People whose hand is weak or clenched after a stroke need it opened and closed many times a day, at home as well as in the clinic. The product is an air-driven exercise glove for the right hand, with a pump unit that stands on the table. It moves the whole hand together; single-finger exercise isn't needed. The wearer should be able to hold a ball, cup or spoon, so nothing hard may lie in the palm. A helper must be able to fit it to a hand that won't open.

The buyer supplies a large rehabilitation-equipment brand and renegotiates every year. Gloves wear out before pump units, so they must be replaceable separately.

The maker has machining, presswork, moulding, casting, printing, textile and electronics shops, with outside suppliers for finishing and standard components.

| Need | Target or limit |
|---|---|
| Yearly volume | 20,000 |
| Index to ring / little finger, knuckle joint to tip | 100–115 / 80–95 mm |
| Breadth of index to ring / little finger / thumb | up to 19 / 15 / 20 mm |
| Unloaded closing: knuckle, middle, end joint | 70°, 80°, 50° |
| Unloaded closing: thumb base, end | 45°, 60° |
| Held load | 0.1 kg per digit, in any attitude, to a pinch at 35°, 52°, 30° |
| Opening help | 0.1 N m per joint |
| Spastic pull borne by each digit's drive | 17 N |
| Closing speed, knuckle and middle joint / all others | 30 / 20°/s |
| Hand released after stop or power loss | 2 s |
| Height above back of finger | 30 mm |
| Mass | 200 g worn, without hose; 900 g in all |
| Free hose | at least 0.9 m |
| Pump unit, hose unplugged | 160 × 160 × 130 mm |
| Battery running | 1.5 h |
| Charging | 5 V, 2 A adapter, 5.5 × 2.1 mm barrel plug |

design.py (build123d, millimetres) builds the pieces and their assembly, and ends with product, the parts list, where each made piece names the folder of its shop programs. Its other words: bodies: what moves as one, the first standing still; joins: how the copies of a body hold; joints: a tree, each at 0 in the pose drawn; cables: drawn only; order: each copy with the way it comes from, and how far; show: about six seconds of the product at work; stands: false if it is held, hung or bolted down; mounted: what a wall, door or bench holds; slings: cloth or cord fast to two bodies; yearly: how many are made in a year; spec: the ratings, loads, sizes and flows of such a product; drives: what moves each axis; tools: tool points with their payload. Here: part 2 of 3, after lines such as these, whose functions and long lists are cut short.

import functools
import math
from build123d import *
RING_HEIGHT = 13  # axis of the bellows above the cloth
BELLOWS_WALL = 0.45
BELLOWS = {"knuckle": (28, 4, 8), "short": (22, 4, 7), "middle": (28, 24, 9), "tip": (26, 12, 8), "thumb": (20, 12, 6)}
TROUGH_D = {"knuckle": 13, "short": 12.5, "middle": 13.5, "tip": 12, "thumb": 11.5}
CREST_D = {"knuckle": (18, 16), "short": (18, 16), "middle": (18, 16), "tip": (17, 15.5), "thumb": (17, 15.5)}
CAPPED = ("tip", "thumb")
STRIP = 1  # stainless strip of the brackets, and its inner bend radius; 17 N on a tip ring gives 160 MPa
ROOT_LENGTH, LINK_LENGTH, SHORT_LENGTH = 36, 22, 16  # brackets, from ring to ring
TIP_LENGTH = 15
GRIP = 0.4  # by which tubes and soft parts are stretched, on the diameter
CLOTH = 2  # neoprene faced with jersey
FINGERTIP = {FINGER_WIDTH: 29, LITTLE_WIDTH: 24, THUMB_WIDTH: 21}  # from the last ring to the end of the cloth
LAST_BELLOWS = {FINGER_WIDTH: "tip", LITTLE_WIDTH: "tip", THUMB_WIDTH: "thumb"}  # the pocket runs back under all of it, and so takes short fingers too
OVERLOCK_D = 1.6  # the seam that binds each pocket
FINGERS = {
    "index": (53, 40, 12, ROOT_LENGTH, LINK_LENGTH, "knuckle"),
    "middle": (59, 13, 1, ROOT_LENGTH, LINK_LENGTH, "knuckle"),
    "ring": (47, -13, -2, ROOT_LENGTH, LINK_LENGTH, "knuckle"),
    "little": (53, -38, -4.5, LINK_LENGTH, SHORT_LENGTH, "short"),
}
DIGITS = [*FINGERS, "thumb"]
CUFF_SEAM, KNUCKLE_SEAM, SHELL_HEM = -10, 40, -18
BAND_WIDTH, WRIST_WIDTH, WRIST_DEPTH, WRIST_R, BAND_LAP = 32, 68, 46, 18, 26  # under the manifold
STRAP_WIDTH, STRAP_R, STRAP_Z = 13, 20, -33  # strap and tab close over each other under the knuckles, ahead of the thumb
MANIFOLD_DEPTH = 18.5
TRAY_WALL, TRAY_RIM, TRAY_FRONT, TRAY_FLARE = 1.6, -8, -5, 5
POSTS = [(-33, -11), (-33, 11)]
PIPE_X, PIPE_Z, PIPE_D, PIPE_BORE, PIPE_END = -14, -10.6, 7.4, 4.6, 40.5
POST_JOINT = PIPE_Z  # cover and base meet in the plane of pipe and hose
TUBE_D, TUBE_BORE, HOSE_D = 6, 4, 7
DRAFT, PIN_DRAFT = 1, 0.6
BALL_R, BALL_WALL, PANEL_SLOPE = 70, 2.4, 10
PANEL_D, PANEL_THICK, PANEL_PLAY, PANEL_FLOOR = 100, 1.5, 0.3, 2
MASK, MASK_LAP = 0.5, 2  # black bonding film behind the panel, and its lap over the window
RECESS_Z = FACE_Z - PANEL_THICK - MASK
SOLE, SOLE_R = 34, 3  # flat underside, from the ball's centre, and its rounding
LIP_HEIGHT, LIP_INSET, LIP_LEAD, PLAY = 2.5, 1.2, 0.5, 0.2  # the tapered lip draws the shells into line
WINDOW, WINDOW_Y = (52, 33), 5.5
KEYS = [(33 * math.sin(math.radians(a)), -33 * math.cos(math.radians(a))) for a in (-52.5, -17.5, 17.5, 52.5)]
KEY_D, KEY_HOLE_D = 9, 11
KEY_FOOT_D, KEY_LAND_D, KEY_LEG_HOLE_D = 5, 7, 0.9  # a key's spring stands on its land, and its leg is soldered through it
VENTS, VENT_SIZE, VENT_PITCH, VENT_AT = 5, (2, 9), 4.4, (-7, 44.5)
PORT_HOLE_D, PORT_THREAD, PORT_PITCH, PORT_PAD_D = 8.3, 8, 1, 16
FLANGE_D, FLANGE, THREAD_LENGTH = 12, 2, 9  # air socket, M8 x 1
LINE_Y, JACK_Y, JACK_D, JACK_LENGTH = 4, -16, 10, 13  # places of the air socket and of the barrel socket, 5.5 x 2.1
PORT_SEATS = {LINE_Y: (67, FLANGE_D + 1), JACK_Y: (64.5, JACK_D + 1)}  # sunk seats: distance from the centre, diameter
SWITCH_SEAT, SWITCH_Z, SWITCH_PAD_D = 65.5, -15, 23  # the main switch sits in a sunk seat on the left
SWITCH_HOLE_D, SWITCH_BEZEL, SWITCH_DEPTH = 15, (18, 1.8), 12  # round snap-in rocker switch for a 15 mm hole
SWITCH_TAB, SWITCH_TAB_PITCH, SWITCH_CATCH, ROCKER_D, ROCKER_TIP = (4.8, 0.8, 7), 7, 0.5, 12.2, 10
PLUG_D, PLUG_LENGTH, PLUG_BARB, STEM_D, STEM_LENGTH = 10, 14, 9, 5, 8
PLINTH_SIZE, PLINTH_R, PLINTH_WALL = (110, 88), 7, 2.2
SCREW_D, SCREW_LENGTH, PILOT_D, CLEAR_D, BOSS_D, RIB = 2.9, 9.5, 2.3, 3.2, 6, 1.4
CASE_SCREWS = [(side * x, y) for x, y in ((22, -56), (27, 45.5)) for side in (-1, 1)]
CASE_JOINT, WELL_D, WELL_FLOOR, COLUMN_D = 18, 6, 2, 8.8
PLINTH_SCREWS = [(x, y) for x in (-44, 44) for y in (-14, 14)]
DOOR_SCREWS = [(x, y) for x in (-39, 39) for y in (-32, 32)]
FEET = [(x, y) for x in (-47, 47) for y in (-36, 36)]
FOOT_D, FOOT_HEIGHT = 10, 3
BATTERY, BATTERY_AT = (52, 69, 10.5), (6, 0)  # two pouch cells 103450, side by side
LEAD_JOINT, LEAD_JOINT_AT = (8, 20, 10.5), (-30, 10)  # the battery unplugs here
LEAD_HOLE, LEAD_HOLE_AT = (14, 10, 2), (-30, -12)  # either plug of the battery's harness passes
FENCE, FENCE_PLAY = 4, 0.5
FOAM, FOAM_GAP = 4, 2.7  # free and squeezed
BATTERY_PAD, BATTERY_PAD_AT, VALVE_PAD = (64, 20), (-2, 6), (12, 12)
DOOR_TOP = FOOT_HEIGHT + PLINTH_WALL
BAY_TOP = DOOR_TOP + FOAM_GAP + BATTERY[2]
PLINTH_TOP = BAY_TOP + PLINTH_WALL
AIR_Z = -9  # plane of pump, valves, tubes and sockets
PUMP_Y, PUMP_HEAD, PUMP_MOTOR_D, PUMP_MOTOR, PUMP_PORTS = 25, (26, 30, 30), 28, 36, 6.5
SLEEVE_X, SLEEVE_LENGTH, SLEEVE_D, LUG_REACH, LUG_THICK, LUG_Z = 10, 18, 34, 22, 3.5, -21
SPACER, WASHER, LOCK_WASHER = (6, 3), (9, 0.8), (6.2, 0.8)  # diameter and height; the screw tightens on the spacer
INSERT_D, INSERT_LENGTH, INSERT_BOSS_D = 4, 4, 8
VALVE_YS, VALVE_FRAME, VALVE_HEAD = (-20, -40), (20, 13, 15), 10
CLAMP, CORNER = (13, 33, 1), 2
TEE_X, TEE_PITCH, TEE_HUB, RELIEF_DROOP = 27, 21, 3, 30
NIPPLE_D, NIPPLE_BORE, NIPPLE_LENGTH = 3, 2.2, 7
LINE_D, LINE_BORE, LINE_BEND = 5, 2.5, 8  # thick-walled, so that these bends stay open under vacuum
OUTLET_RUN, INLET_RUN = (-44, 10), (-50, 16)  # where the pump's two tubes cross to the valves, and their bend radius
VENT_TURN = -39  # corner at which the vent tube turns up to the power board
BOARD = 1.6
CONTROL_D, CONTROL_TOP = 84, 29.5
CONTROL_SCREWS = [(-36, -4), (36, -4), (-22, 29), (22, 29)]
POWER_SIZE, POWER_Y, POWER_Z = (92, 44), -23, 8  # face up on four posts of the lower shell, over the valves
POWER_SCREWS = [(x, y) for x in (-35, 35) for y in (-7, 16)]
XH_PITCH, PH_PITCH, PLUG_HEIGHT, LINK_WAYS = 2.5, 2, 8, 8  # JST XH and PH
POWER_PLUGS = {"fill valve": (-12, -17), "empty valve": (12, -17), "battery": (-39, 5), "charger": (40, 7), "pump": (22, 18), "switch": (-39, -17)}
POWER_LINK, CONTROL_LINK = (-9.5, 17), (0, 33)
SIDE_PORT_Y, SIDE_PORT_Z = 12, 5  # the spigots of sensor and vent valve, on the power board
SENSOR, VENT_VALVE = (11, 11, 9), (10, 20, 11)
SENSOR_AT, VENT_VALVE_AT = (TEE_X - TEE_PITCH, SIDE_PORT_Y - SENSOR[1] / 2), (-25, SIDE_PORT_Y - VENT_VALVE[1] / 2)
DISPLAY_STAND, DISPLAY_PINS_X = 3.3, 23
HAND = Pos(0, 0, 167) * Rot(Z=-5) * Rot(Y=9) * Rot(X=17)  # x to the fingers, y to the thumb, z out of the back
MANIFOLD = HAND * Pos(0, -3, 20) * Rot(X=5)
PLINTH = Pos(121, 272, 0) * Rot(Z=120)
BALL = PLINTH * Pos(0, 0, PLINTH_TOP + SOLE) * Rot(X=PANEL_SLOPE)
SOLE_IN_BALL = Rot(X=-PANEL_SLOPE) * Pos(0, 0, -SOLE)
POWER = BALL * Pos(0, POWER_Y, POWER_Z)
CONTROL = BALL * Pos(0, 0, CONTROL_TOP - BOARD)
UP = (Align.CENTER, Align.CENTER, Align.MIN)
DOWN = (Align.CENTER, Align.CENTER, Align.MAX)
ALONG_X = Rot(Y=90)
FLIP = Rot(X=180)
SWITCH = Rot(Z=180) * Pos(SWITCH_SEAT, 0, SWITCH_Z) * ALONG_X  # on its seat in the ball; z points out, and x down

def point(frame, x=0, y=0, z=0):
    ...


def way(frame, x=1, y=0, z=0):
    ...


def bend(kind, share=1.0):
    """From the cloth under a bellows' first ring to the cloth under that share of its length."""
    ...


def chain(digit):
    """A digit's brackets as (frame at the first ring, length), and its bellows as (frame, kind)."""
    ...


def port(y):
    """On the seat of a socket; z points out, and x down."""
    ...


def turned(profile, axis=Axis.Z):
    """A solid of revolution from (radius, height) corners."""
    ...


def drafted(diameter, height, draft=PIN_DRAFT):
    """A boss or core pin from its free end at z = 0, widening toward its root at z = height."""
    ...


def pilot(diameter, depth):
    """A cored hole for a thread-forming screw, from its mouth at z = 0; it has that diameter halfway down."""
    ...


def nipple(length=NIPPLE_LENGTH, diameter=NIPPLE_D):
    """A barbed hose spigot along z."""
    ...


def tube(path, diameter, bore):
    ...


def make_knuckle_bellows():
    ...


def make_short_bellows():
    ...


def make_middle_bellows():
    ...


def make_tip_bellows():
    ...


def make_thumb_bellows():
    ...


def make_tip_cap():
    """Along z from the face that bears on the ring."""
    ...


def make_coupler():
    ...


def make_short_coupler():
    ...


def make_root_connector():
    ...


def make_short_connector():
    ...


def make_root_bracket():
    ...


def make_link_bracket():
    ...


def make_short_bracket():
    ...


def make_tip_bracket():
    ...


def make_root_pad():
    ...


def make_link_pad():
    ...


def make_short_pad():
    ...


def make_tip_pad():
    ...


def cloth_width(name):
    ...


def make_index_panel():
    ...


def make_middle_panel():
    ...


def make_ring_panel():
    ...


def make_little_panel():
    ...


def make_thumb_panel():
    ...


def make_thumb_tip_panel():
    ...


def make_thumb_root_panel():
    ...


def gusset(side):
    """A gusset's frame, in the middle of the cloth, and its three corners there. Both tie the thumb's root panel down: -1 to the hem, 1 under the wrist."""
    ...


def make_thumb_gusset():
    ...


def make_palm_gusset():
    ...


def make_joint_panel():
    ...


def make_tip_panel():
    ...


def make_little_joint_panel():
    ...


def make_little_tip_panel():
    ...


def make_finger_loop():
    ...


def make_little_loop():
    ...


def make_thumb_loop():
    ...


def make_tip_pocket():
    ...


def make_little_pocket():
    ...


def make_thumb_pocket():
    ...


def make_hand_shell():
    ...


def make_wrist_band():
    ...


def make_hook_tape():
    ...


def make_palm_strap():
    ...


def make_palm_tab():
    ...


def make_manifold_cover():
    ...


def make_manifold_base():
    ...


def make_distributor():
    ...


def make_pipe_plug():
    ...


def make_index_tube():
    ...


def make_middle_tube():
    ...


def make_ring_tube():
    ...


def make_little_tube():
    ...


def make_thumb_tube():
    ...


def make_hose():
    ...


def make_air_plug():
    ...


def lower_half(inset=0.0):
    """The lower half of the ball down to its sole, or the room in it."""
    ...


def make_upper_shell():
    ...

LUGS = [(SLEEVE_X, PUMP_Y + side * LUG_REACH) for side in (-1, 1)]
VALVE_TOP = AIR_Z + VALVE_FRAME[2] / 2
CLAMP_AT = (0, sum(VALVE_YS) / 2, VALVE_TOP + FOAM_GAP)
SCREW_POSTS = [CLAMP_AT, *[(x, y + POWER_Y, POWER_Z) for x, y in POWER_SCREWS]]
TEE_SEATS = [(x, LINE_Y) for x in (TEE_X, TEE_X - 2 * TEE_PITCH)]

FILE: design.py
def wells():
    """Cored from below: the wells of the case screws, and the hollows of the posts for clamp and power board."""
    case = [Pos(x, y, CASE_JOINT - WELL_FLOOR) * drafted(WELL_D, -BALL_R) for x, y in CASE_SCREWS]
    return case + [Pos(x, y, z - SCREW_LENGTH) * drafted(CLEAR_D, -SOLE - BALL_WALL) for x, y, z in SCREW_POSTS]


def seat_core(hole, seat, length):
    """A hole through the wall and its sunk seat, out to that length from the seat."""
    flare = length * math.tan(math.radians(2 * DRAFT))
    return turned([(0, -2 * BALL_WALL), (hole / 2, -2 * BALL_WALL), (hole / 2, 0), (seat / 2, 0), (seat / 2 + flare, length), (0, length)])


def port_cores(length):
    return [port(y) * seat_core(PORT_HOLE_D, seat, length) for y, (_, seat) in PORT_SEATS.items()]


def switch_core(length):
    return SWITCH * seat_core(SWITCH_HOLE_D, SWITCH_BEZEL[0] + 1, length)


def shell_fittings():
    """What stands in the lower shell: cradles for the valves, seats for the tees, posts, and flat pads behind sockets and switch."""
    length, width, height = VALVE_FRAME
    with BuildPart() as part:
        with BuildSketch(Plane.XY.offset(AIR_Z - height / 2 + 3)):
            with Locations(CLAMP_AT[:2]), GridLocations(length - 6, 0, 2, 1):
                Rectangle(RIB, VALVE_YS[0] - VALVE_YS[1] + width + 4)
        extrude(amount=-SOLE, taper=-PIN_DRAFT)
        with Locations(*[(0, y, AIR_Z) for y in VALVE_YS]):
            Box(length, width + 2 * PLAY, height, mode=Mode.SUBTRACT)
        with BuildSketch(Plane.XY.offset(AIR_Z - LINE_D / 2)):
            with Locations(*TEE_SEATS):
                Rectangle(RIB, 2 * TEE_HUB)
        extrude(amount=-SOLE, taper=-PIN_DRAFT)
        with Locations(*SCREW_POSTS):
            add(drafted(BOSS_D, -BALL_R))
            add(pilot(PILOT_D, -SCREW_LENGTH), mode=Mode.SUBTRACT)
        with Locations(*[(*p, LUG_Z) for p in LUGS]):
            add(drafted(INSERT_BOSS_D, -SOLE))
            Cylinder(INSERT_D / 2, INSERT_LENGTH + 1, align=DOWN, mode=Mode.SUBTRACT)
            add(pilot(CLEAR_D + 0.2, -SOLE / 2), mode=Mode.SUBTRACT)
        with Locations(*[(*p, CASE_JOINT) for p in CASE_SCREWS]):
            add(drafted(COLUMN_D, -BALL_R))
        for seat, r in [*[(port(y), PORT_PAD_D / 2) for y in PORT_SEATS], (SWITCH * Rot(Y=PIN_DRAFT), SWITCH_PAD_D / 2)]:
            with BuildSketch(Plane(seat).offset(-BALL_WALL)):
                Circle(r)
                Polygon((0, -r), (SOLE, -r - 1), (SOLE, r + 1), (0, r), align=None)
            extrude(amount=r)
    return part.part


def shell_room():
    with BuildPart() as part:
        add(lower_half(BALL_WALL))
        add(shell_fittings(), mode=Mode.SUBTRACT)
    return part.part


def make_lower_shell():
    over_floor = lambda p: Plane(point(SOLE_IN_BALL, *p, BALL_WALL / 2) + (0, 0, BALL_WALL))
    with BuildPart() as over_rim:
        add(shell_fittings())
        split(bisect_by=Plane.XY)
    with BuildPart() as part:
        add(lower_half())
        add(shell_room(), mode=Mode.SUBTRACT)
        add(over_rim.part)
        inner, outer = BALL_R - BALL_WALL, BALL_R - LIP_INSET
        add(turned([(inner, 0), (outer, 0), (outer - LIP_LEAD, LIP_HEIGHT), (inner, LIP_HEIGHT)]))
        with Locations(*[(*p, CASE_JOINT) for p in CASE_SCREWS]):
            Cylinder(CLEAR_D / 2, WELL_FLOOR, align=DOWN, mode=Mode.SUBTRACT)
        add([*wells(), *port_cores(PORT_PAD_D / 2), switch_core(PORT_PAD_D / 2)], mode=Mode.SUBTRACT)
        with BuildSketch(*map(over_floor, PLINTH_SCREWS)):
            SlotOverall(CLEAR_D + 0.6, CLEAR_D + 0.2, rotation=90)  # the plinth's screws pass these aslant
        with BuildSketch(over_floor(LEAD_HOLE_AT)):
            RectangleRounded(*LEAD_HOLE)
        with BuildSketch(Plane.XY.offset(-SOLE - BALL_WALL)):
            with Locations(VENT_AT), GridLocations(VENT_PITCH, 0, VENTS, 1):
                RectangleRounded(VENT_SIZE[0] + 0.2, VENT_SIZE[1], 0.8)
        extrude(amount=-4 * BALL_WALL, taper=DRAFT, mode=Mode.SUBTRACT)
    return part.part


def plinth_block(inset=0.0):
    """The plinth as a solid, or the room under it."""
    length, width = (side - 2 * inset for side in PLINTH_SIZE)
    with BuildPart() as part:
        with BuildSketch(Plane.YZ) as section:
            with Locations((0, FOOT_HEIGHT)):
                Trapezoid(width, PLINTH_TOP - FOOT_HEIGHT - inset, 90 - DRAFT, align=(Align.CENTER, Align.MIN))
            fillet(section.vertices().group_by(Axis.Y)[-1], PLINTH_R - inset)
        extrude(amount=length, both=True)
        for side in (-1, 1):
            split(bisect_by=Plane(Pos(side * length / 2, 0, FOOT_HEIGHT) * Rot(Y=side * (90 - DRAFT))), keep=Keep.BOTTOM)
        if not inset:
            fillet(part.edges().filter_by(lambda edge: abs(edge.center().X) > length / 4 and edge.center().Z > FOOT_HEIGHT + 1), 0.8)
    return part.part


def plinth_pilots():
    return [Pos(*p, PLINTH_TOP) * pilot(PILOT_D, DOOR_TOP - BAY_TOP) for p in PLINTH_SCREWS]


def make_plinth():
    with BuildPart() as fittings:
        with BuildSketch(Plane.XY.offset(BAY_TOP - FENCE)):
            for at, (width, length, _) in ((BATTERY_AT, BATTERY), (LEAD_JOINT_AT, LEAD_JOINT)):
                with Locations(at), GridLocations(width + RIB + 2 * FENCE_PLAY, 0, 2, 1):
                    Rectangle(RIB, length / 2)
                with Locations(at), GridLocations(0, length + RIB + 2 * FENCE_PLAY, 1, 2):
                    Rectangle(width / 2, RIB)
        extrude(amount=FENCE + 1, taper=-DRAFT)
        with Locations(*[(*p, DOOR_TOP) for p in DOOR_SCREWS + PLINTH_SCREWS]):
            add(drafted(BOSS_D, PLINTH_TOP))
        with Locations(*[(*p, DOOR_TOP) for p in DOOR_SCREWS]):
            add(pilot(PILOT_D, BAY_TOP - DOOR_TOP + 0.4), mode=Mode.SUBTRACT)
    with BuildPart() as room:
        add(plinth_block(PLINTH_WALL))
        add(fittings.part, mode=Mode.SUBTRACT)
    with BuildPart() as part:
        add(plinth_block())
        add(room.part, mode=Mode.SUBTRACT)
        add(plinth_pilots(), mode=Mode.SUBTRACT)
        with BuildSketch(Plane.XY.offset(BAY_TOP)):
            with Locations(LEAD_HOLE_AT):
                RectangleRounded(*LEAD_HOLE)
        extrude(amount=PLINTH_WALL, mode=Mode.SUBTRACT)
    return part.part


def make_battery_door():
    with BuildPart() as part:
        with BuildSketch():
            RectangleRounded(*[side - 2 * (PLINTH_WALL + PANEL_PLAY) for side in PLINTH_SIZE], 1)
            with Locations(*DOOR_SCREWS):
                Circle(CLEAR_D / 2 + 0.1, mode=Mode.SUBTRACT)
        extrude(amount=PLINTH_WALL)
    return part.part


def make_panel_mask():
    with BuildPart() as part:
        with BuildSketch():
            Circle(PANEL_D / 2)
            with Locations((0, WINDOW_Y)):
                RectangleRounded(*[side - 2 * MASK_LAP for side in WINDOW], CORNER, mode=Mode.SUBTRACT)
        extrude(amount=MASK)
    return part.part


def make_panel():
    with BuildPart() as part:
        Cylinder(PANEL_D / 2, PANEL_THICK, align=UP)
    return part.part


# ================================================================ Pump unit: inside
def lug_pins(length):
    return [Pos(0, side * LUG_REACH, LUG_Z - AIR_Z) * Solid.make_cylinder((SPACER[0] - GRIP) / 2, length) for side in (-1, 1)]


def make_pump_sleeve():
    with BuildPart() as part:
        with BuildSketch(Plane.YZ) as section:
            Circle(SLEEVE_D / 2)
            with Locations((0, LUG_Z - AIR_Z + LUG_THICK / 2)):
                RectangleRounded(2 * LUG_REACH + WASHER[0] + 1, LUG_THICK, 1)
            Circle((PUMP_MOTOR_D - 3 * GRIP) / 2, mode=Mode.SUBTRACT)
        extrude(amount=SLEEVE_LENGTH / 2, both=True)
        add(lug_pins(LUG_THICK), mode=Mode.SUBTRACT)
    return part.part


def make_valve_clamp():
    with BuildPart() as part:
        with BuildSketch():
            RectangleRounded(*CLAMP[:2], CORNER)
            Circle(CLEAR_D / 2, mode=Mode.SUBTRACT)
        extrude(amount=CLAMP[2])
    return part.part


def foam_pad(size):
    with BuildPart() as part:
        with BuildSketch():
            RectangleRounded(*size, CORNER)
        extrude(amount=FOAM)
    return part.part


def make_battery_pad():
    return foam_pad(BATTERY_PAD)


def make_valve_pad():
    return foam_pad(VALVE_PAD)


def make_control_board():
    with BuildPart() as part:
        Cylinder(CONTROL_D / 2, BOARD, align=UP)
        with Locations(*CONTROL_SCREWS):
            Hole(CLEAR_D / 2)
    return part.part


def make_power_board():
    with BuildPart() as part:
        Box(*POWER_SIZE, BOARD, align=UP)
        with Locations(*POWER_SCREWS):
            Hole(CLEAR_D / 2)
    return part.part


# ================================================================ Bought parts
def make_pump():
    """Diaphragm pump: head toward -x with outlet and inlet, motor toward +x with two tags."""
    ports = [Pos(-PUMP_HEAD[0], side * PUMP_PORTS, 0) * Rot(Y=-90) for side in (-1, 1)]
    with BuildPart() as part:
        Box(*PUMP_HEAD, align=(Align.MAX, Align.CENTER, Align.CENTER))
        fillet(part.edges().filter_by(Axis.X), 6)
        with Locations(ALONG_X):
            Cylinder(PUMP_MOTOR_D / 2, PUMP_MOTOR, align=UP)
            Cylinder(4, PUMP_MOTOR + 2, align=UP)
        chamfer(part.edges().filter_by(GeomType.CIRCLE).sort_by(SortBy.LENGTH)[-2:].sort_by(Axis.X)[-1], 1)
        with Locations((PUMP_MOTOR, -3, 9), (PUMP_MOTOR, 3, 9)):
            Box(6, 2, 0.5)
        with Locations(*ports):
            add(nipple())
            Cylinder(NIPPLE_BORE / 2, 2 * NIPPLE_LENGTH, mode=Mode.SUBTRACT)
    return part.part


def make_valve():
    """Three-way solenoid valve: common port toward -x, normally shut port toward +y, normally open port through the core."""
    length, width, height = VALVE_FRAME
    head = -(length + VALVE_HEAD) / 2
    ports = [Pos(-length / 2 - VALVE_HEAD, 0, 0) * Rot(Y=-90), Pos(head, width / 2, 0) * Rot(X=-90), Pos(length / 2, 0, 0) * ALONG_X]
    with BuildPart() as part:
        Box(*VALVE_FRAME)
        Box(length - 3, width, height - 2.4, mode=Mode.SUBTRACT)
        Cylinder(width / 2 - 0.6, length, rotation=(0, 90, 0))
        with Locations((head, 0, 0)):
            Box(VALVE_HEAD, width, width)
        with Locations(*ports):
            add(nipple())
            Cylinder(NIPPLE_BORE / 2, 2 * NIPPLE_LENGTH - 6, align=UP, mode=Mode.SUBTRACT)
    return part.part


def make_tee():
    """Run along x, branch along z."""
    arms = [ALONG_X, Rot(Y=-90), Rot()]
    with BuildPart() as part:
        Box(2 * TEE_HUB, LINE_D, 2 * TEE_HUB)
        with Locations(*arms):
            add(nipple(TEE_HUB + NIPPLE_LENGTH))
        with Locations(*arms):
            Cylinder(NIPPLE_BORE / 2, TEE_HUB + NIPPLE_LENGTH, align=UP, mode=Mode.SUBTRACT)
    return part.part


def make_relief_valve():
    with BuildPart() as part:
        Cylinder(4, 8, align=UP)
        with Locations(FLIP):
            add(nipple())
            Cylinder(NIPPLE_BORE / 2, NIPPLE_LENGTH, align=UP, mode=Mode.SUBTRACT)
        with Locations((0, 0, 8)):
            Hole(1, 2)
    return part.part


def side_port(length):
    """The spigot on the +y end of a part of that length that stands on the power board."""
    with BuildPart() as part:
        with Locations(Pos(0, length / 2, SIDE_PORT_Z) * Rot(X=-90)):
            add(nipple())
            Cylinder(NIPPLE_BORE / 2, NIPPLE_LENGTH, align=UP, mode=Mode.SUBTRACT)
    return part.part


def make_pressure_sensor():
    with BuildPart() as part:
        Box(*SENSOR, align=UP)
        add(side_port(SENSOR[1]))
    return part.part


def make_vent_valve():
    """Two-way solenoid valve, open without current: from its spigot to the hole in its far end."""
    width, length, height = VENT_VALVE
    with BuildPart() as part:
        Box(*VENT_VALVE, align=UP)
        with Locations((0, 0, SIDE_PORT_Z)):
            Box(width, length - 3, 2 * SIDE_PORT_Z - 2, mode=Mode.SUBTRACT)
            Cylinder(SIDE_PORT_Z - 0.6, length, rotation=(90, 0, 0))
        add(side_port(length))
        with Locations(Pos(0, -length / 2, SIDE_PORT_Z) * Rot(X=90)):
            Hole(NIPPLE_BORE / 2, 2)
    return part.part


def make_switch_body():
    """Its two sprung wings catch behind the wall."""
    r = (SWITCH_HOLE_D - PLAY) / 2
    with BuildPart() as part:
        Cylinder(SWITCH_BEZEL[0] / 2, SWITCH_BEZEL[1], align=UP)
        fillet(part.edges().group_by(Axis.Z)[-1], SWITCH_BEZEL[1] / 2)
        Cylinder(r, SWITCH_DEPTH, align=DOWN)
        with BuildSketch(Plane.YZ):
            catch = SWITCH_HOLE_D / 2 + SWITCH_CATCH
            Polygon((-catch, -BALL_WALL), (1 - r, 1 - SWITCH_DEPTH), (r - 1, 1 - SWITCH_DEPTH), (catch, -BALL_WALL), align=None)
        extrude(amount=1.5, both=True)
        Sphere(ROCKER_D / 2 + PLAY, mode=Mode.SUBTRACT)
        with Locations((0, 0, -SWITCH_DEPTH)), GridLocations(0, SWITCH_TAB_PITCH, 1, 2):
            Box(*SWITCH_TAB, align=DOWN)
    return part.part


def make_switch_rocker():
    """Switched on; its two faces form a shallow vee."""
    r, hollow = ROCKER_D / 2, SWITCH_BEZEL[1] - PLAY
    with BuildPart() as part:
        Sphere(r)
        with BuildSketch(Plane.YZ):
            Polygon((-r, -r / 2), (r, -r / 2), (r, hollow), (0, hollow), (-r, hollow + r * math.tan(math.radians(2 * ROCKER_TIP))), align=None)
        extrude(amount=r, both=True, mode=Mode.INTERSECT)
    return part.part


LINK_TUBE = TEE_PITCH - 2 * TEE_HUB
SOCKET_LENGTH = PORT_SEATS[LINE_Y][0] - TEE_X - TEE_PITCH + TEE_HUB


def line_tube(corners, radius):
    with BuildLine() as path:
        FilletPolyline(*corners, radius=radius)
    return tube(path.wire(), LINE_D, LINE_BORE)


def make_link_tube():
    return tube(Edge.make_line((0, 0, 0), (0, 0, LINK_TUBE)), LINE_D, LINE_BORE)


def pump_tube(side, x, radius):
    y0, y1 = PUMP_Y + side * PUMP_PORTS, VALVE_YS[side > 0]
    return line_tube([(-PUMP_HEAD[0], y0), (x, y0), (x, y1), (-VALVE_FRAME[0] / 2 - VALVE_HEAD, y1)], radius)


def make_outlet_tube():
    return pump_tube(-1, *OUTLET_RUN)


def make_inlet_tube():
    return pump_tube(1, *INLET_RUN)


def make_fill_tube():
    x = TEE_SEATS[1][0]
    return tube(Edge.make_line((x, VALVE_YS[0] + VALVE_FRAME[1] / 2), (x, LINE_Y - TEE_HUB)), LINE_D, LINE_BORE)


def make_empty_tube():
    return line_tube([(VALVE_FRAME[0] / 2, VALVE_YS[1]), (TEE_X, VALVE_YS[1]), (TEE_X, LINE_Y - TEE_PITCH - TEE_HUB)], LINE_BEND)


def over_board(x):
    """The last two corners of a tube that ends on a spigot of the power board."""
    level = POWER_Z + BOARD + SIDE_PORT_Z - AIR_Z
    return (x, LINE_Y, level), (x, POWER_Y + SIDE_PORT_Y, level)


def make_sensor_tube():
    return line_tube([(SENSOR_AT[0], LINE_Y, TEE_HUB), *over_board(SENSOR_AT[0])], LINE_BEND)


def make_vent_tube():
    return line_tube([(TEE_SEATS[1][0] - TEE_HUB, LINE_Y, 0), (VENT_TURN, LINE_Y, 0), *over_board(VENT_VALVE_AT[0])], LINE_BEND)


def make_air_socket():
    with BuildPart() as part:
        Cylinder(FLANGE_D / 2, FLANGE, align=UP)
        Cylinder(PORT_THREAD / 2, THREAD_LENGTH, align=DOWN)
        Cylinder(3, SOCKET_LENGTH, align=DOWN)
        with Locations(Pos(0, 0, -SOCKET_LENGTH) * FLIP):
            add(nipple())
        with Locations((0, 0, FLANGE)):
            CounterBoreHole(NIPPLE_BORE / 2, STEM_D / 2, STEM_LENGTH)
    return part.part


def make_charging_socket():
    with BuildPart() as part:
        add(turned([(0, -JACK_LENGTH), (3.25, -JACK_LENGTH), (3.25, -8), (4, -8), (4, 0), (JACK_D / 2, 0), (JACK_D / 2, 2), (2.8, 2), (2.8, -7), (1, -7), (1, 0), (0, 0)]))
    return part.part


def make_port_nut():
    with BuildPart() as part:
        with BuildSketch():
            RegularPolygon(13 / 2, 6, major_radius=False)
            Circle(PORT_THREAD / 2, mode=Mode.SUBTRACT)
        extrude(amount=4)
    return part.part


def make_battery():
    with BuildPart() as part:
        Box(*BATTERY, align=DOWN)
        fillet(part.edges().filter_by(Axis.X), CORNER)
    return part.part


def make_lead_joint():
    """Plug and receptacle, latched together."""
    width, length, height = LEAD_JOINT
    with BuildPart() as part:
        Box(width - 2, length, height, align=DOWN)
        Box(width, length / 2, height, align=DOWN)
    return part.part


def make_display():
    with BuildPart() as part:
        with Locations((0, 0, DISPLAY_STAND)):
            Box(WINDOW[0] - 2, WINDOW[1] - 2, RECESS_Z - PLAY - CONTROL_TOP - DISPLAY_STAND, align=UP)
        with GridLocations(2 * DISPLAY_PINS_X, 0, 2, 1):
            Box(2.5, 10, DISPLAY_STAND, align=UP)
    return part.part


def make_touch_key():
    """A coil between its foot and its plate."""
    height, r, wire = RECESS_Z - CONTROL_TOP, KEY_FOOT_D / 2, 0.5
    return turned([(0, 0), (r, 0), (r, height - wire), (KEY_D / 2, height - wire), (KEY_D / 2, height), (r - wire, height), (r - wire, wire), (0, wire)])


def connector(ways, pitch, height):
    """Header with its keyed plug in it."""
    with BuildPart() as part:
        Box(pitch * (ways + 1), 2.3 * pitch, height - 1.5, align=UP)
        Box(pitch * ways + 0.8, 1.6 * pitch, height, align=UP)
    return part.part


def make_lead_plug():
    return connector(2, XH_PITCH, PLUG_HEIGHT)


def make_battery_plug():
    return connector(3, XH_PITCH, PLUG_HEIGHT)


def make_link_plug():
    return connector(LINK_WAYS, PH_PITCH, PLUG_HEIGHT - 2)


def make_foot():
    return turned([(0, -FOOT_HEIGHT), (FOOT_D / 2 - 0.8, -FOOT_HEIGHT), (FOOT_D / 2, 0), (0, 0)])


def pan_screw(d, length, head_d, head, tip):
    with BuildPart() as part:
        add(turned([(0, -length), (tip[0] / 2, -length), (d / 2, tip[1] - length), (d / 2, 0), (head_d / 2, 0), (head_d / 2, head * 0.55), (head_d / 3, head), (0, head)]))
        with Locations((0, 0, head)), PolarLocations(0, 2, angular_range=180):
            Box(head_d / 2, d / 4, head, mode=Mode.SUBTRACT)
    return part.part


def make_screw():
    return pan_screw(SCREW_D, SCREW_LENGTH, 5.5, 2.4, (0.6, 2.3))


def make_small_screw():
    return pan_screw(2.2, SCREW_LENGTH, 4.2, 1.8, (0.4, 1.8))


def make_pump_screw():
    return pan_screw(3, 10, 5.6, 2.4, (2.3, 0.4))


def screw_ring(diameter, height):
    return turned([(CLEAR_D / 2, 0), (diameter / 2, 0), (diameter / 2, height), (CLEAR_D / 2, height)])


def make_spacer():
    return screw_ring(*SPACER)


def make_washer():
    return screw_ring(*WASHER)


def make_lock_washer():
    with BuildPart() as part:
        add(screw_ring(*LOCK_WASHER))
        Box(LOCK_WASHER[0], 0.4, LOCK_WASHER[1], align=Align.MIN, mode=Mode.SUBTRACT)
    return part.part


def make_insert():
    return turned([(1.5, -INSERT_LENGTH), (INSERT_D / 2, -INSERT_LENGTH), (INSERT_D / 2, 0), (1.5, 0)])


# ================================================================ Places of the copies
BRACKETS = [(digit, k, *item) for digit in DIGITS for k, item in enumerate(chain(digit)[0])]
JOINTS = [(digit, k, *item) for digit in DIGITS for k, item in enumerate(chain(digit)[1])]


def fittings(digit, k, frame, length):
    """What belongs to one bracket, as {role: (piece, place)}."""
    size = {ROOT_LENGTH: "Root", LINK_LENGTH: "Link", SHORT_LENGTH: "Short", TIP_LENGTH: "Tip"}[length]
    parts = {"bracket": (f"{size} bracket", frame), "pad": (f"{size} pad", frame)}
    axis = frame * Pos(0, 0, RING_HEIGHT)
    own = digit.title() if digit in ("little", "thumb") else None
    if size == "Tip":
        return parts | {"cap": ("Tip cap", axis * Pos(STRIP / 2, 0, 0) * ALONG_X), "sleeve": (f"{own or 'Tip'} pocket", frame * Pos(0, 0, -CLOTH) * FLIP)}
    if (digit, k) == ("thumb", 0):
        parts["back"] = "Thumb root panel", frame
    if k == 0:
        return parts | {"coupler": ("Root connector" if size == "Root" else "Short connector", axis)}
    return parts | {"coupler": ("Short coupler" if size == "Short" else "Coupler", axis), "sleeve": (f"{own or 'Finger'} loop", frame * Pos(0, 0, -CLOTH))}


def spanners(digit, k, frame, kind):
    """What spans one joint, as {role: (piece, place)}."""
    place = "tip" if kind in CAPPED else "joint"
    cloth = (digit if k == 0 else f"{digit} {place}" if digit in ("little", "thumb") else place).capitalize()
    return {"bellows": (f"{kind.title()} bellows", frame * bend(kind, 0.5) * Pos(0, 0, RING_HEIGHT)), "panel": (f"{cloth} panel", frame)}


PLACES, COPY = {}, {}  # the places of each piece; the copy's name for (digit, number, role)
for row, parts in [*[(row, fittings(*row)) for row in BRACKETS], *[(row, spanners(*row)) for row in JOINTS]]:
    for role, (piece, place) in parts.items():
        PLACES.setdefault(piece, []).append(place)
        COPY[row[0], row[1], role] = f"{piece}-{len(PLACES[piece])}"

AIR = BALL * Pos(0, 0, AIR_Z)
PIPE = MANIFOLD * Pos(PIPE_X, 0, PIPE_Z)
BAND = MANIFOLD * Pos(CUFF_SEAM - BAND_WIDTH, 0, -MANIFOLD_DEPTH)
STRAP = HAND * Pos(KNUCKLE_SEAM, 0, 0)
TAPES = [*[BAND * Pos(BAND_WIDTH * share, 0, CLOTH - WRIST_DEPTH) for share in (0.25, 0.75)], STRAP * Pos(STRAP_WIDTH / 2, 0, STRAP_Z + CLOTH / 2)]
# Tees of the glove line: for the sensor, for the emptying valve, for the relief valve, and for filling and vent valve
TEES = [
    AIR * Pos(TEE_X - TEE_PITCH, LINE_Y, 0), AIR * Pos(*TEE_SEATS[0]) * Rot(X=90),
    AIR * Pos(TEE_X, LINE_Y - TEE_PITCH, 0) * Rot(Y=90 + RELIEF_DROOP) * Rot(Z=90), AIR * Pos(*TEE_SEATS[1]) * Rot(X=90),
]
LINK_TUBES = [tee * turn * Pos(0, 0, TEE_HUB) for tee, turn in ((TEES[0], ALONG_X), (TEES[1], ALONG_X), (TEES[1], Rot()), (TEES[2], Rot()), (TEES[3], ALONG_X))]

SCREWS = {
    "plinth": [BALL * SOLE_IN_BALL * Pos(*p, BALL_WALL) for p in PLINTH_SCREWS],
    "door": [PLINTH * Pos(*p, FOOT_HEIGHT) * FLIP for p in DOOR_SCREWS],
    "clamp": [BALL * Pos(*CLAMP_AT) * Pos(0, 0, CLAMP[2])],
    "control": [CONTROL * Pos(*p, 0) * FLIP for p in CONTROL_SCREWS],
    "power": [POWER * Pos(*p, BOARD) for p in POWER_SCREWS],
    "case": [BALL * Pos(*p, CASE_JOINT - WELL_FLOOR) * FLIP for p in CASE_SCREWS],
}


def on_lugs(*rings):
    return [BALL * Pos(*p, LUG_Z + sum(height for _, height in rings)) for p in LUGS]


def copies(shape, places):
    return [place * shape for place in places]


if __name__ == "__main__":
    assembly = Compound(children=[
        HAND * make_hand_shell(),  # Hand shell-1
        BAND * make_wrist_band(),  # Wrist band-1
        STRAP * make_palm_strap(),  # Palm strap-1
        STRAP * make_palm_tab(),  # Palm tab-1
        *copies(make_hook_tape(), TAPES),  # Hook tape
        *copies(make_index_panel(), PLACES["Index panel"]),  # Index panel
        *copies(make_middle_panel(), PLACES["Middle panel"]),  # Middle panel
        *copies(make_ring_panel(), PLACES["Ring panel"]),  # Ring panel
        *copies(make_little_panel(), PLACES["Little panel"]),  # Little panel
        *copies(make_thumb_panel(), PLACES["Thumb panel"]),  # Thumb panel
        *copies(make_thumb_root_panel(), PLACES["Thumb root panel"]),  # Thumb root panel
        *copies(make_thumb_tip_panel(), PLACES["Thumb tip panel"]),  # Thumb tip panel
        gusset(-1)[0] * make_thumb_gusset(),  # Thumb gusset-1
        gusset(1)[0] * make_palm_gusset(),  # Palm gusset-1
        *copies(make_joint_panel(), PLACES["Joint panel"]),  # Joint panel
        *copies(make_tip_panel(), PLACES["Tip panel"]),  # Tip panel
        *copies(make_little_joint_panel(), PLACES["Little joint panel"]),  # Little joint panel
        *copies(make_little_tip_panel(), PLACES["Little tip panel"]),  # Little tip panel
        *copies(make_finger_loop(), PLACES["Finger loop"]),  # Finger loop
        *copies(make_little_loop(), PLACES["Little loop"]),  # Little loop
        *copies(make_thumb_loop(), PLACES["Thumb loop"]),  # Thumb loop
        *copies(make_tip_pocket(), PLACES["Tip pocket"]),  # Tip pocket
        *copies(make_little_pocket(), PLACES["Little pocket"]),  # Little pocket
        *copies(make_thumb_pocket(), PLACES["Thumb pocket"]),  # Thumb pocket
        *copies(make_root_bracket(), PLACES["Root bracket"]),  # Root bracket
        *copies(make_link_bracket(), PLACES["Link bracket"]),  # Link bracket
        *copies(make_short_bracket(), PLACES["Short bracket"]),  # Short bracket
        *copies(make_tip_bracket(), PLACES["Tip bracket"]),  # Tip bracket
        *copies(make_root_pad(), PLACES["Root pad"]),  # Root pad
        *copies(make_link_pad(), PLACES["Link pad"]),  # Link pad
        *copies(make_short_pad(), PLACES["Short pad"]),  # Short pad
        *copies(make_tip_pad(), PLACES["Tip pad"]),  # Tip pad
        *copies(make_root_connector(), PLACES["Root connector"]),  # Root connector
        *copies(make_short_connector(), PLACES["Short connector"]),  # Short connector
        *copies(make_coupler(), PLACES["Coupler"]),  # Coupler
        *copies(make_short_coupler(), PLACES["Short coupler"]),  # Short coupler
        *copies(make_knuckle_bellows(), PLACES["Knuckle bellows"]),  # Knuckle bellows
        *copies(make_short_bellows(), PLACES["Short bellows"]),  # Short bellows
        *copies(make_middle_bellows(), PLACES["Middle bellows"]),  # Middle bellows
        *copies(make_tip_bellows(), PLACES["Tip bellows"]),  # Tip bellows
        *copies(make_thumb_bellows(), PLACES["Thumb bellows"]),  # Thumb bellows
        *copies(make_tip_cap(), PLACES["Tip cap"]),  # Tip cap
        MANIFOLD * make_manifold_cover(),  # Manifold cover-1
        MANIFOLD * make_manifold_base(),  # Manifold base-1
        PIPE * make_distributor(),  # Distributor-1
        *copies(make_pipe_plug(), [PIPE * Rot(X=turn) * Pos(0, 0, PIPE_END) for turn in (90, -90)]),  # Pipe plug
        *copies(make_small_screw(), [MANIFOLD * Pos(*p, POST_JOINT - TRAY_WALL) * FLIP for p in POSTS]),  # Small screw
        MANIFOLD * make_index_tube(),  # Index tube-1
        MANIFOLD * make_middle_tube(),  # Middle tube-1
        MANIFOLD * make_ring_tube(),  # Ring tube-1
        MANIFOLD * make_little_tube(),  # Little tube-1
        MANIFOLD * make_thumb_tube(),  # Thumb tube-1
        Pos(0, 0, 0) * make_hose(),  # Hose-1
        BALL * port(LINE_Y) * Pos(0, 0, FLANGE) * make_air_plug(),  # Air plug-1
        PLINTH * make_plinth(),  # Plinth-1
        PLINTH * Pos(*BATTERY_AT, BAY_TOP) * make_battery(),  # Battery-1
        PLINTH * Pos(*LEAD_JOINT_AT, BAY_TOP) * make_lead_joint(),  # Lead joint-1
        PLINTH * Pos(*BATTERY_PAD_AT, DOOR_TOP) * make_battery_pad(),  # Battery pad-1
        PLINTH * Pos(0, 0, FOOT_HEIGHT) * make_battery_door(),  # Battery door-1
        *copies(make_foot(), [PLINTH * Pos(*p, FOOT_HEIGHT) for p in FEET]),  # Foot
        BALL * make_lower_shell(),  # Lower shell-1
        BALL * make_upper_shell(),  # Upper shell-1
        BALL * Pos(0, 0, RECESS_Z) * make_panel_mask(),  # Panel mask-1
        BALL * Pos(0, 0, RECESS_Z + MASK) * make_panel(),  # Panel-1
        BALL * port(LINE_Y) * make_air_socket(),  # Air socket-1
        BALL * port(JACK_Y) * make_charging_socket(),  # Charging socket-1
        *copies(make_port_nut(), [BALL * port(y) * Pos(0, 0, -BALL_WALL) * FLIP for y in (LINE_Y, JACK_Y)]),  # Port nut
        BALL * SWITCH * make_switch_body(),  # Switch body-1
        BALL * SWITCH * make_switch_rocker(),  # Switch rocker-1
        *copies(make_insert(), on_lugs()),  # Insert
        AIR * Pos(0, PUMP_Y, 0) * make_pump(),  # Pump-1
        AIR * Pos(SLEEVE_X, PUMP_Y, 0) * make_pump_sleeve(),  # Pump sleeve-1
        *copies(make_spacer(), on_lugs()),  # Spacer
        *copies(make_washer(), on_lugs(SPACER)),  # Washer
        *copies(make_lock_washer(), on_lugs(SPACER, WASHER)),  # Lock washer
        *copies(make_pump_screw(), on_lugs(SPACER, WASHER, LOCK_WASHER)),  # Pump screw
        *copies(make_valve(), [AIR * Pos(0, VALVE_YS[0], 0), AIR * Pos(0, VALVE_YS[1], 0) * FLIP]),  # Valve
        *copies(make_valve_pad(), [BALL * Pos(0, y, CLAMP_AT[2] - FOAM) for y in VALVE_YS]),  # Valve pad
        BALL * Pos(*CLAMP_AT) * make_valve_clamp(),  # Valve clamp-1
        *copies(make_tee(), TEES),  # Tee
        *copies(make_link_tube(), LINK_TUBES),  # Link tube
        AIR * make_outlet_tube(),  # Outlet tube-1
        AIR * make_inlet_tube(),  # Inlet tube-1
        AIR * make_fill_tube(),  # Fill tube-1
        AIR * make_empty_tube(),  # Empty tube-1
        AIR * make_sensor_tube(),  # Sensor tube-1
        AIR * make_vent_tube(),  # Vent tube-1
        TEES[2] * Pos(0, 0, TEE_PITCH - TEE_HUB) * make_relief_valve(),  # Relief valve-1
        POWER * make_power_board(),  # Power board-1
        POWER * Pos(*SENSOR_AT, BOARD) * make_pressure_sensor(),  # Pressure sensor-1
        POWER * Pos(*VENT_VALVE_AT, BOARD) * make_vent_valve(),  # Vent valve-1
        *copies(make_lead_plug(), [POWER * Pos(*p, BOARD) for name, p in POWER_PLUGS.items() if name != "battery"]),  # Lead plug
        POWER * Pos(*POWER_PLUGS["battery"], BOARD) * make_battery_plug(),  # Battery plug-1
        *copies(make_link_plug(), [POWER * Pos(*POWER_LINK, BOARD), CONTROL * Pos(*CONTROL_LINK, 0) * FLIP]),  # Link plug
        CONTROL * make_control_board(),  # Control board-1
        CONTROL * Pos(0, WINDOW_Y, BOARD) * make_display(),  # Display-1
        *copies(make_touch_key(), [CONTROL * Pos(*p, BOARD) for p in KEYS]),  # Touch key
        *copies(make_screw(), [place for places in SCREWS.values() for place in places]),  # Screw
    ])


# ================================================================ The product
PRESSURE, RELIEF = 0.12, 0.13  # MPa; the controller holds this pressure and 0.08 of vacuum by the sensor, and the pump could give 0.15
SPASM = 17  # N, that each chain bears when a spastic finger pulls on it; the air doesn't force such a finger
BELLOWS_AREA = math.pi / 4 * (min(CREST_D[kind][0] + TROUGH_D[kind] for kind in BELLOWS) / 2 - BELLOWS_WALL) ** 2  # of the narrowest: 18 N of push, 12 N of pull
FOLD_LOSS = 4.4  # N of that push go into the folds when a joint has closed some 20 degrees from its worn bend; at the end of the knuckle's range they take 14.5 of its 21 N
FINGER_DEPTH, FINGER_PAD = 10, 17  # the wearer's fingertip, under the top of the cloth and ahead of the last ring
HINGE_HEIGHT = STRIP  # the glove has no hinges: it bends level with the feet of its brackets, and the fingers slide in it
LEVER = (RING_HEIGHT - HINGE_HEIGHT) / 1000  # m
# All 14 bellows share one pressure and move together. They hold the payload by closing; they open with 0.14 N m from rest
RATED, PEAK = [math.floor(100 * (BELLOWS_AREA * PRESSURE - loss) * LEVER) / 100 for loss in (FOLD_LOSS, 0)]  # after those 20 degrees, and from rest
# Name, flexion from straight, degrees a second, flexion of the exercise, in which the thumb's tip meets the index finger's pad
FINGER_AXES = [("knuckle", 70, 30, 35), ("middle joint", 80, 30, 52), ("end joint", 50, 20, 30)]
THUMB_AXES = [("base joint", 45, 20, 24), ("end joint", 60, 20, 26)]
FINGER_LINKS, THUMB_LINKS = ["first phalanx", "middle phalanx", "tip"], ["first phalanx", "tip"]


def axis_of(digit, k):
    name, *rest = (THUMB_AXES if digit == "thumb" else FINGER_AXES)[k]
    return f"{digit} {name}", *rest


def body_of(digit, k):
    return f"{digit} {(THUMB_LINKS if digit == 'thumb' else FINGER_LINKS)[k - 1]}" if k else "hand"


def names(piece, count):
    return [f"{piece}-{k + 1}" for k in range(count)]


def made(material, finish, *pieces, **more):
    return {piece: {"folder": piece.lower().replace(" ", "_"), "material": material, "finish": finish, **more} for piece in pieces}


def bought(name, material, finish, grams, **more):
    return {"bought": name, "material": material, "finish": finish, "grams": grams, **more}


def tubing(name, material, finish, diameter, *pieces):
    return {piece: {"bought": name, "material": material, "finish": finish, "tube": diameter} for piece in pieces}


def put(what, frame=Pos(), toward=(0, 0, 1), travel=40):
    return {"put": [what] if isinstance(what, str) else what, "from": list(way(frame, *toward)), "travel": travel}


def slid_on(what, travel):
    """Down into the open shell, then along a socket."""
    return {"put": [what], "path": [list(way(BALL, -1) * travel), list(way(BALL, 0, 0, 1) * 40)]}


def group(name, *steps):
    return {"group": name, "steps": list(steps)}


FORWARD, BELOW = (1, 0, 0), (0, 0, -1)
LINE_TUBES = ["Outlet tube", "Inlet tube", "Fill tube", "Empty tube", "Sensor tube", "Vent tube", "Link tube"]
all_screws = iter(names("Screw", sum(map(len, SCREWS.values()))))
SCREW = {use: [next(all_screws) for _ in places] for use, places in SCREWS.items()}
LEAD_PLUG = dict(zip([name for name in POWER_PLUGS if name != "battery"], names("Lead plug", len(POWER_PLUGS) - 1))) | {"battery": "Battery plug-1"}

joints, drives, slings, joins = [], [], [], []
bodies = {"hand": ["Hand shell-1"]}
for digit, k, frame, length in BRACKETS:
    own = {role: COPY[digit, k, role] for role in fittings(digit, k, frame, length)}
    panels = [COPY[key] for key in ((digit, k, "back"), (digit, k - 1, "panel"), (digit, k, "panel")) if key in COPY]
    backs = panels + ["Hand shell-1"] * (k == 0 and digit in FINGERS)
    bodies.setdefault(body_of(digit, k), []).extend([*own.values(), *[COPY[key] for key in ((digit, k - 1, "panel"), (digit, k, "bellows")) if key in COPY]])
    joins += [[own["pad"], own["bracket"], "press"], *[[own["bracket"], cloth, "glue"] for cloth in backs], *[[own["pad"], cloth, "sew"] for cloth in backs]]
    joins += [[own["sleeve"], cloth, "sew"] for cloth in panels if "sleeve" in own] + [[*panels, "sew"]] * (len(panels) - 1)
    if "cap" in own:
        joins.append([own["cap"], own["bracket"], "glue"])  # so that push and pull meet no play
        joins.append([own["sleeve"], COPY[digit, k - 1, "sleeve"], "sew"])  # at both ends of the slit
        slings.append([own["sleeve"], body_of(digit, k - 1), body_of(digit, k)])
    else:
        joins.append([own["coupler"], own["bracket"], "snap"])
    if k == 0:
        line = f"{digit.title()} tube-1"
        joins += [[panels[0], cloth, "sew"] for cloth in (["Hand shell-1"] if digit in FINGERS else ["Thumb gusset-1", "Palm gusset-1", "Wrist band-1"])]
        joins += [[line, own["coupler"], "glue"], [line, "Distributor-1", "glue"]]  # solvent cement, in the socket and on the barb
for digit, k, frame, kind in JOINTS:
    name, flexion, speed, _ = axis_of(digit, k)
    actuator, worn, ends = COPY[digit, k, "bellows"], BELLOWS[kind][1], (body_of(digit, k), body_of(digit, k + 1))
    across = way(frame if digit == "thumb" else HAND, 0, 1, 0)  # the wearer's fingers guide the cloth, which twists off the arch of the hand
    joints.append({"name": name, "type": "hinge", "on": ends[0], "moves": ends[1], "at": list(point(frame * bend(kind, 0.5), z=HINGE_HEIGHT)), "axis": list(across), "range": [-worn, flexion - worn], "flexes": actuator})
    drives.append({"joint": name, "by": [actuator, COPY[digit, k + 1, "bracket"]], "rated": RATED, "peak": PEAK, "speed": speed})
    slings.append([COPY[digit, k, "panel"], *ends])
    sockets = COPY[digit, k, "coupler"], COPY[digit, k + 1, "cap" if kind in CAPPED else "coupler"]
    joins += [[actuator, fitting, "glue"] for fitting in sockets]  # gap-filling solvent cement for soft PVC and ABS, all round each neck: it holds and seals
bodies["rocker"] = ["Switch rocker-1"]
joints.append({
    "name": "main switch", "type": "hinge", "on": "hand", "moves": "rocker", "at": list(point(BALL * SWITCH)), "axis": list(way(BALL * SWITCH)),
    "range": [0, 2 * ROCKER_TIP], "holds_by": ["Switch body-1", "Switch rocker-1"],
})

joins += [
    *[["Hand shell-1", cloth, "sew"] for cloth in ("Wrist band-1", "Palm strap-1", "Palm tab-1", "Thumb gusset-1")],
    ["Palm gusset-1", "Wrist band-1", "sew"], ["Palm strap-1", COPY["index", 0, "panel"], "sew"], ["Palm tab-1", COPY["little", 0, "panel"], "sew"],
    *[[cloth, "Wrist band-1", "sew"] for cloth in ("Hook tape-1", "Hook tape-2")], ["Hook tape-3", "Palm strap-1", "sew"],
    ["Hook tape-3", "Palm tab-1", "sew"],
    ["Manifold base-1", "Wrist band-1", "glue"],
    *[[plug, "Distributor-1", "glue"] for plug in names("Pipe plug", 2)],
    ["Hose-1", "Distributor-1", "press"], ["Hose-1", "Air plug-1", "press"],
    *[["Hose-1", jaw, "clamp"] for jaw in ("Manifold base-1", "Manifold cover-1")],
    *[[part, "Battery door-1", "glue"] for part in ("Battery pad-1", *names("Foot", 4))],
    *[[foam, "Valve clamp-1", "glue"] for foam in names("Valve pad", 2)],
    ["Panel mask-1", "Upper shell-1", "glue"], ["Panel-1", "Panel mask-1", "glue"], ["Switch body-1", "Lower shell-1", "snap"],
    *[[insert, "Lower shell-1", "press"] for insert in names("Insert", 2)],  # knurled, and melted in with a hot tip
    *[[part, "Pump sleeve-1", "press"] for part in ("Pump-1", *names("Spacer", 2))],
    *[[f"{line}-1" if line in LINE_TUBES else line, end, "press"] for line, *both in [
        ("Outlet tube", "Pump-1", "Valve-1"), ("Inlet tube", "Pump-1", "Valve-2"), ("Fill tube", "Valve-1", "Tee-4"), ("Empty tube", "Valve-2", "Tee-3"),
        ("Link tube-1", "Tee-1", "Tee-2"), ("Link tube-2", "Tee-2", "Air socket-1"), ("Link tube-3", "Tee-2", "Tee-3"),
        ("Link tube-4", "Tee-3", "Relief valve-1"), ("Link tube-5", "Tee-4", "Tee-1"), ("Sensor tube", "Tee-1", "Pressure sensor-1"), ("Vent tube", "Tee-4", "Vent valve-1"),
    ] for end in both],
    *[[part, "Power board-1", "solder"] for part in (*LEAD_PLUG.values(), "Link plug-1", "Pressure sensor-1", "Vent valve-1")],
    *[[part, "Control board-1", "solder"] for part in ("Display-1", "Link plug-2", *names("Touch key", 4))],
]


order = [
    *[group(f"{digit} bracket {k}", {"put": [COPY[digit, k, "bracket"]]}, put(COPY[digit, k, "pad"], frame, travel=25)) for digit, k, frame, _ in BRACKETS],
    group("pipe", {"put": ["Distributor-1"]}, put("Pipe plug-1", PIPE, (0, -1, 0), 10), put("Pipe plug-2", PIPE, (0, 1, 0), 10), put("Hose-1", PIPE, (0, -1, 0), 10)),
    group("manifold", {"put": ["Manifold base-1"]}, put("@pipe", MANIFOLD), put("Manifold cover-1", MANIFOLD), put(names("Small screw", 2), MANIFOLD, BELOW, 20)),
    group(
        "glove",
        {"put": ["Wrist band-1"]}, put(names("Hook tape", 2), MANIFOLD, (-1, 0, 0)), put("Hand shell-1", HAND, FORWARD),
        put("Thumb gusset-1", HAND, BELOW), put(COPY["thumb", 0, "back"], PLACES["Thumb root panel"][0]), put("Palm gusset-1", HAND, BELOW),
        *[put(COPY[digit, k, "panel"], frame) for digit, k, frame, _ in JOINTS],
        *[put(f"@{digit} bracket {k}", frame, travel=10) for digit, k, frame, _ in BRACKETS],  # stitched down while the needle has room
        *[put(COPY[digit, k, "sleeve"], frame, BELOW, 26) for digit, k, frame, _ in BRACKETS if (digit, k, "sleeve") in COPY],
        *[put(cloth, HAND, BELOW) for cloth in ("Palm tab-1", "Hook tape-3", "Palm strap-1")],
        *[put(COPY[digit, k, "coupler"], frame, travel=20) for digit, k, frame, _ in JOINTS],  # each snaps between two empty rings
        *[put(COPY[digit, k, "cap"], frame, FORWARD, 10) for digit, k, frame, length in BRACKETS if length == TIP_LENGTH],
        *[put(COPY[digit, k, "bellows"], frame * bend(kind, 0.5), travel=20) for digit, k, frame, kind in JOINTS],  # wetted with cement, and plugged in neck by neck while the cloth ahead is folded away
        put("@manifold", MANIFOLD),
        *[put(f"{digit.title()} tube-1", MANIFOLD) for digit in DIGITS],
    ),
    group("pump", {"put": ["Pump-1"]}, put("Pump sleeve-1", BALL, FORWARD), put(names("Spacer", 2), BALL, BELOW, 10)),
    group(
        "tees",
        {"put": ["Tee-2"]}, put("Link tube-1", BALL, (-1, 0, 0), 10), put("Link tube-3", BALL, (0, -1, 0), 10), put("Tee-1", BALL, (-1, 0, 0), 10), put("Tee-3", BALL, (0, -1, 0), 10),
        put("Link tube-2", BALL, FORWARD, 10), put("Link tube-4", TEES[2], travel=10), put("Relief valve-1", TEES[2], travel=10),
        put("Link tube-5", BALL, (-1, 0, 0), 10), put("Tee-4", BALL, (-1, 0, 0), 10), put("Fill tube-1", BALL, (0, -1, 0), 10), put("Valve-1", BALL, (0, -1, 0), 10),
    ),
    group("clamp", {"put": ["Valve clamp-1"]}, put(names("Valve pad", 2), BALL, BELOW, 10)),
    group("door", {"put": ["Battery door-1"]}, put("Battery pad-1", PLINTH, travel=10), put(names("Foot", 4), PLINTH, BELOW, 10)),
    group("control board", {"put": ["Control board-1"]}, put(["Display-1", *names("Touch key", 4)], CONTROL, travel=10), put("Link plug-2", CONTROL, BELOW, 10)),
    group("power board", {"put": ["Power board-1"]}, put([*LEAD_PLUG.values(), "Link plug-1", "Pressure sensor-1", "Vent valve-1"], POWER, travel=10)),
    group(
        "top",
        {"put": ["Upper shell-1"]}, put("Panel mask-1", BALL, travel=10), put("Panel-1", BALL, travel=10),
        put("@control board", BALL, BELOW, 45), put(SCREW["control"], BALL, BELOW, 45),
    ),
    {"put": ["Plinth-1"]}, put("Lower shell-1", PLINTH), put(SCREW["plinth"], PLINTH, travel=60), put(names("Insert", 2), BALL),
    put(["Air socket-1", "Air plug-1"], BALL * port(LINE_Y), travel=35), slid_on("Port nut-1", SOCKET_LENGTH + NIPPLE_LENGTH - 2),
    put("Charging socket-1", BALL * port(JACK_Y), travel=20), slid_on("Port nut-2", 11.5),
    put(["Switch body-1", "Switch rocker-1"], BALL * SWITCH, travel=25),
    put("@pump", BALL), *[put(names(part, 2), BALL) for part in ("Washer", "Lock washer", "Pump screw")],
    slid_on("@tees", NIPPLE_LENGTH + 0.5), put("Valve-2", BALL), put("@clamp", BALL), put(SCREW["clamp"], BALL),
    *[put(f"{line} tube-1", BALL) for line in ("Empty", "Outlet", "Inlet")],  # each is bent, and pushed on one end after the other
    put("@power board", BALL), put(SCREW["power"], BALL), *[put(f"{line} tube-1", BALL, (0, 1, 1), 15) for line in ("Sensor", "Vent")],
    put("@top", BALL), put(SCREW["case"], BALL, BELOW, 70),  # all is plugged in and tried while the top lies beside the open shell
    put(["Battery-1", "Lead joint-1"], PLINTH, BELOW, 20), put("@door", PLINTH, BELOW, 20), put(SCREW["door"], PLINTH, BELOW, 20),
    put("@glove", BALL * port(LINE_Y), travel=PLUG_BARB + 1),  # the hose is pushed on its plug
]


def leads(count, *route):
    """Red, black and white leads side by side; route is (frame, point, direction, offset of the black lead)."""
    return [
        {"d": 1.1, "finish": f"{colour} plastic", "through": [
            ["hand", list(point(frame, *(Vector(at) + Vector(apart) * side))), list(way(frame, *toward))] for frame, at, toward, apart in route
        ]} for side, colour in [(-1, "red"), (1, "black"), (0, "white")][:count]
    ]


def board_leads(plug, *route):
    """From a plug on the power board; each makes a loop, so that its plug can be drawn."""
    count = 3 if plug == "battery" else 2
    start = POWER, (*POWER_PLUGS[plug], BOARD + PLUG_HEIGHT), (0, 0, 1), (XH_PITCH * (count - 1) / 2, 0, 0)
    return leads(count, start, *[stop if len(stop) == 4 else (BALL, *stop) for stop in route])


def valve_leads(plug, y):
    """Round the front edge of the power board, and back under it beside the clamp."""
    x = math.copysign(VALVE_FRAME[0] / 2 - 1.4, POWER_PLUGS[plug][0])
    apart = (0.7, 0, 0)
    return board_leads(
        plug, ((POWER_PLUGS[plug][0], -46, 23), (0, -1, 0), apart), ((x, -56, 12), BELOW, apart), ((x, -49, 3), (0, 1, 0), apart),
        ((x, y - 2, 3), (0, 1, 0), apart), ((x, y + 3, VALVE_TOP), BELOW, apart),
    )


def in_bay(x, y, toward, apart=(0, 0, 1.5)):
    return PLINTH, (x, y, BAY_TOP - 7), toward, apart


def link_cable():
    """Flat eight-way cable, 160 long; its slack hangs behind the pump, and lets the top be laid beside the lower shell."""
    start, end = POWER * Pos(*POWER_LINK, BOARD + PLUG_HEIGHT - 2), CONTROL * Pos(*CONTROL_LINK, 2 - PLUG_HEIGHT)
    slack = [(-1, 21, 1, 0), (16, 11, 1, 0), (38, 11, 1, 0), (46, 2, 0, -1), (46, -21, 0, -1), (51, -26, 1, 0), (56, -21, 0, 1), (56, 6, 0, 1)]
    return [
        {"d": 0.9, "finish": "grey plastic", "through": [
            ["hand", list(point(start, x)), list(way(BALL, 0, 0, 1))],
            *[["hand", list(point(BALL, x + POWER_LINK[0], y, z)), list(way(BALL, 0, *toward))] for y, z, *toward in slack],
            ["hand", list(point(BALL, x + POWER_LINK[0] / 3, 42, 15)), list(way(BALL, 0.4, -1, 0))],
            ["hand", list(point(end, x)), list(way(BALL, 0, 0, 1))],
        ]} for x in [PH_PITCH * (k - (LINK_WAYS - 1) / 2) for k in range(LINK_WAYS)]
    ]


def overlock(digit, k, frame):
    """The bead of thread round a pocket, over its edge and that of its panel."""
    width = cloth_width(digit)
    r, centre, kind = (width + OVERLOCK_D) / 2, FINGERTIP[width] - width / 2, LAST_BELLOWS[width]
    round_tip = [Pos(centre, 0, -CLOTH / 2) * Rot(Z=angle) * Pos(r, 0, 0) * Rot(Z=90) for angle in range(-90, 91, 30)]
    edge = lambda side, shares: [bend(kind).inverse() * bend(kind, share) * Pos(0, side * r, -CLOTH / 2) * Rot(Z=90 + 90 * side) for share in shares]
    stops = [frame * stop for stop in (*edge(-1, (0, 0.5, 1)), *round_tip, *edge(1, (1, 0.5, 0)))]
    on_loop = body_of(digit, k - 1)
    carriers = [on_loop, *[body_of(digit, k)] * (len(stops) - 2), on_loop]
    return {"d": OVERLOCK_D, "finish": "#242428 fabric", "through": [[body, list(point(stop)), list(way(stop))] for body, stop in zip(carriers, stops)]}


def exercise(flexed):
    return {axis_of(digit, k)[0]: axis_of(digit, k)[3] * flexed - BELLOWS[kind][1] for digit, k, _, kind in JOINTS}


CLOTH_PIECES = ["Hand shell", "Wrist band", "Palm strap", "Palm tab", "Thumb gusset", "Palm gusset", *[piece for piece in PLACES if piece.endswith(("panel", "loop", "pocket"))]]
COUPLING = "miniature quick coupling with latch and O-ring, open when parted: panel socket M8x1 with 2.5 mm barb, plug with 4 mm barb"
ROCKER = "miniature snap-in rocker switch, round, for a 15 mm hole, on-off, 3 A"
SOCKET_THREAD = {"male": True, "d": PORT_THREAD, "pitch": PORT_PITCH, "from": [0, 0, 0], "to": [0, 0, -THREAD_LENGTH]}

product = {
    "name": "Pneumatic hand rehabilitation glove",
    "yearly": 20000,
    "pieces": {
        **made("fabric", "black fabric", *CLOTH_PIECES),
        **made("stainless steel 304", "stainless steel", *[piece for piece in PLACES if piece.endswith("bracket")]),
        **made("TPU", "#2a2b30 rubber", *[piece for piece in PLACES if piece.endswith("pad")]),
        **made("ABS", "#161618 plastic", *[piece for piece in PLACES if piece.lower().endswith(("coupler", "connector", "cap"))]),
        **made("PVC", "#161618 rubber", *[piece for piece in PLACES if piece.endswith("bellows")], flexible=True),  # plasticised, Shore D 36
        **made("ABS", "#161618 plastic", "Manifold cover", "Manifold base", "Distributor", "Pipe plug"),
        **made("ABS", "white plastic", "Upper shell", "Lower shell", "Plinth", "Battery door"),
        **made("acrylic", "clear", "Panel"),
        **made("PET", "#0c0c0e plastic", "Panel mask"),
        **made("rubber NR", "black rubber", "Pump sleeve"),
        **made("galvanised steel DX51D", "zinc steel", "Valve clamp"),
        **made("foam", "grey foam", "Battery pad", "Valve pad"),
        **made("FR4", "green plastic", "Control board", "Power board"),
        **tubing("soft polyurethane air tube 6 x 4, cut to length", "TPU", "black rubber", TUBE_D, *[f"{digit.title()} tube" for digit in DIGITS]),
        **tubing("soft polyurethane air hose 7 x 4, cut to length", "TPU", "black rubber", HOSE_D, "Hose"),
        **tubing("silicone tube 5 x 2.5, Shore A 60, cut to length", "silicone", "#d8dcd8 rubber", LINE_D, *LINE_TUBES),
        "Hook tape": bought("hook tape, sew-on", "fabric", "black fabric", 0.2),
        "Air plug": bought(COUPLING, "brass C360", "chrome", 8),
        "Air socket": bought(COUPLING, "brass C360", "chrome", 6, threads=[SOCKET_THREAD]),
        "Charging socket": {"bought": "JACK 5.5x2.1", "finish": "nickel"},
        "Port nut": {"bought": "ISO4035 M8x1"},
        "Pump": bought("diaphragm air pump 7.4 V 5 W, 5 l/min, +150 / -85 kPa at dead head", "steel DC01", "steel", 110),
        "Valve": bought("miniature solenoid air valve 3/2, 7.4 V 1.2 W", "steel DC01", "zinc steel", 16),
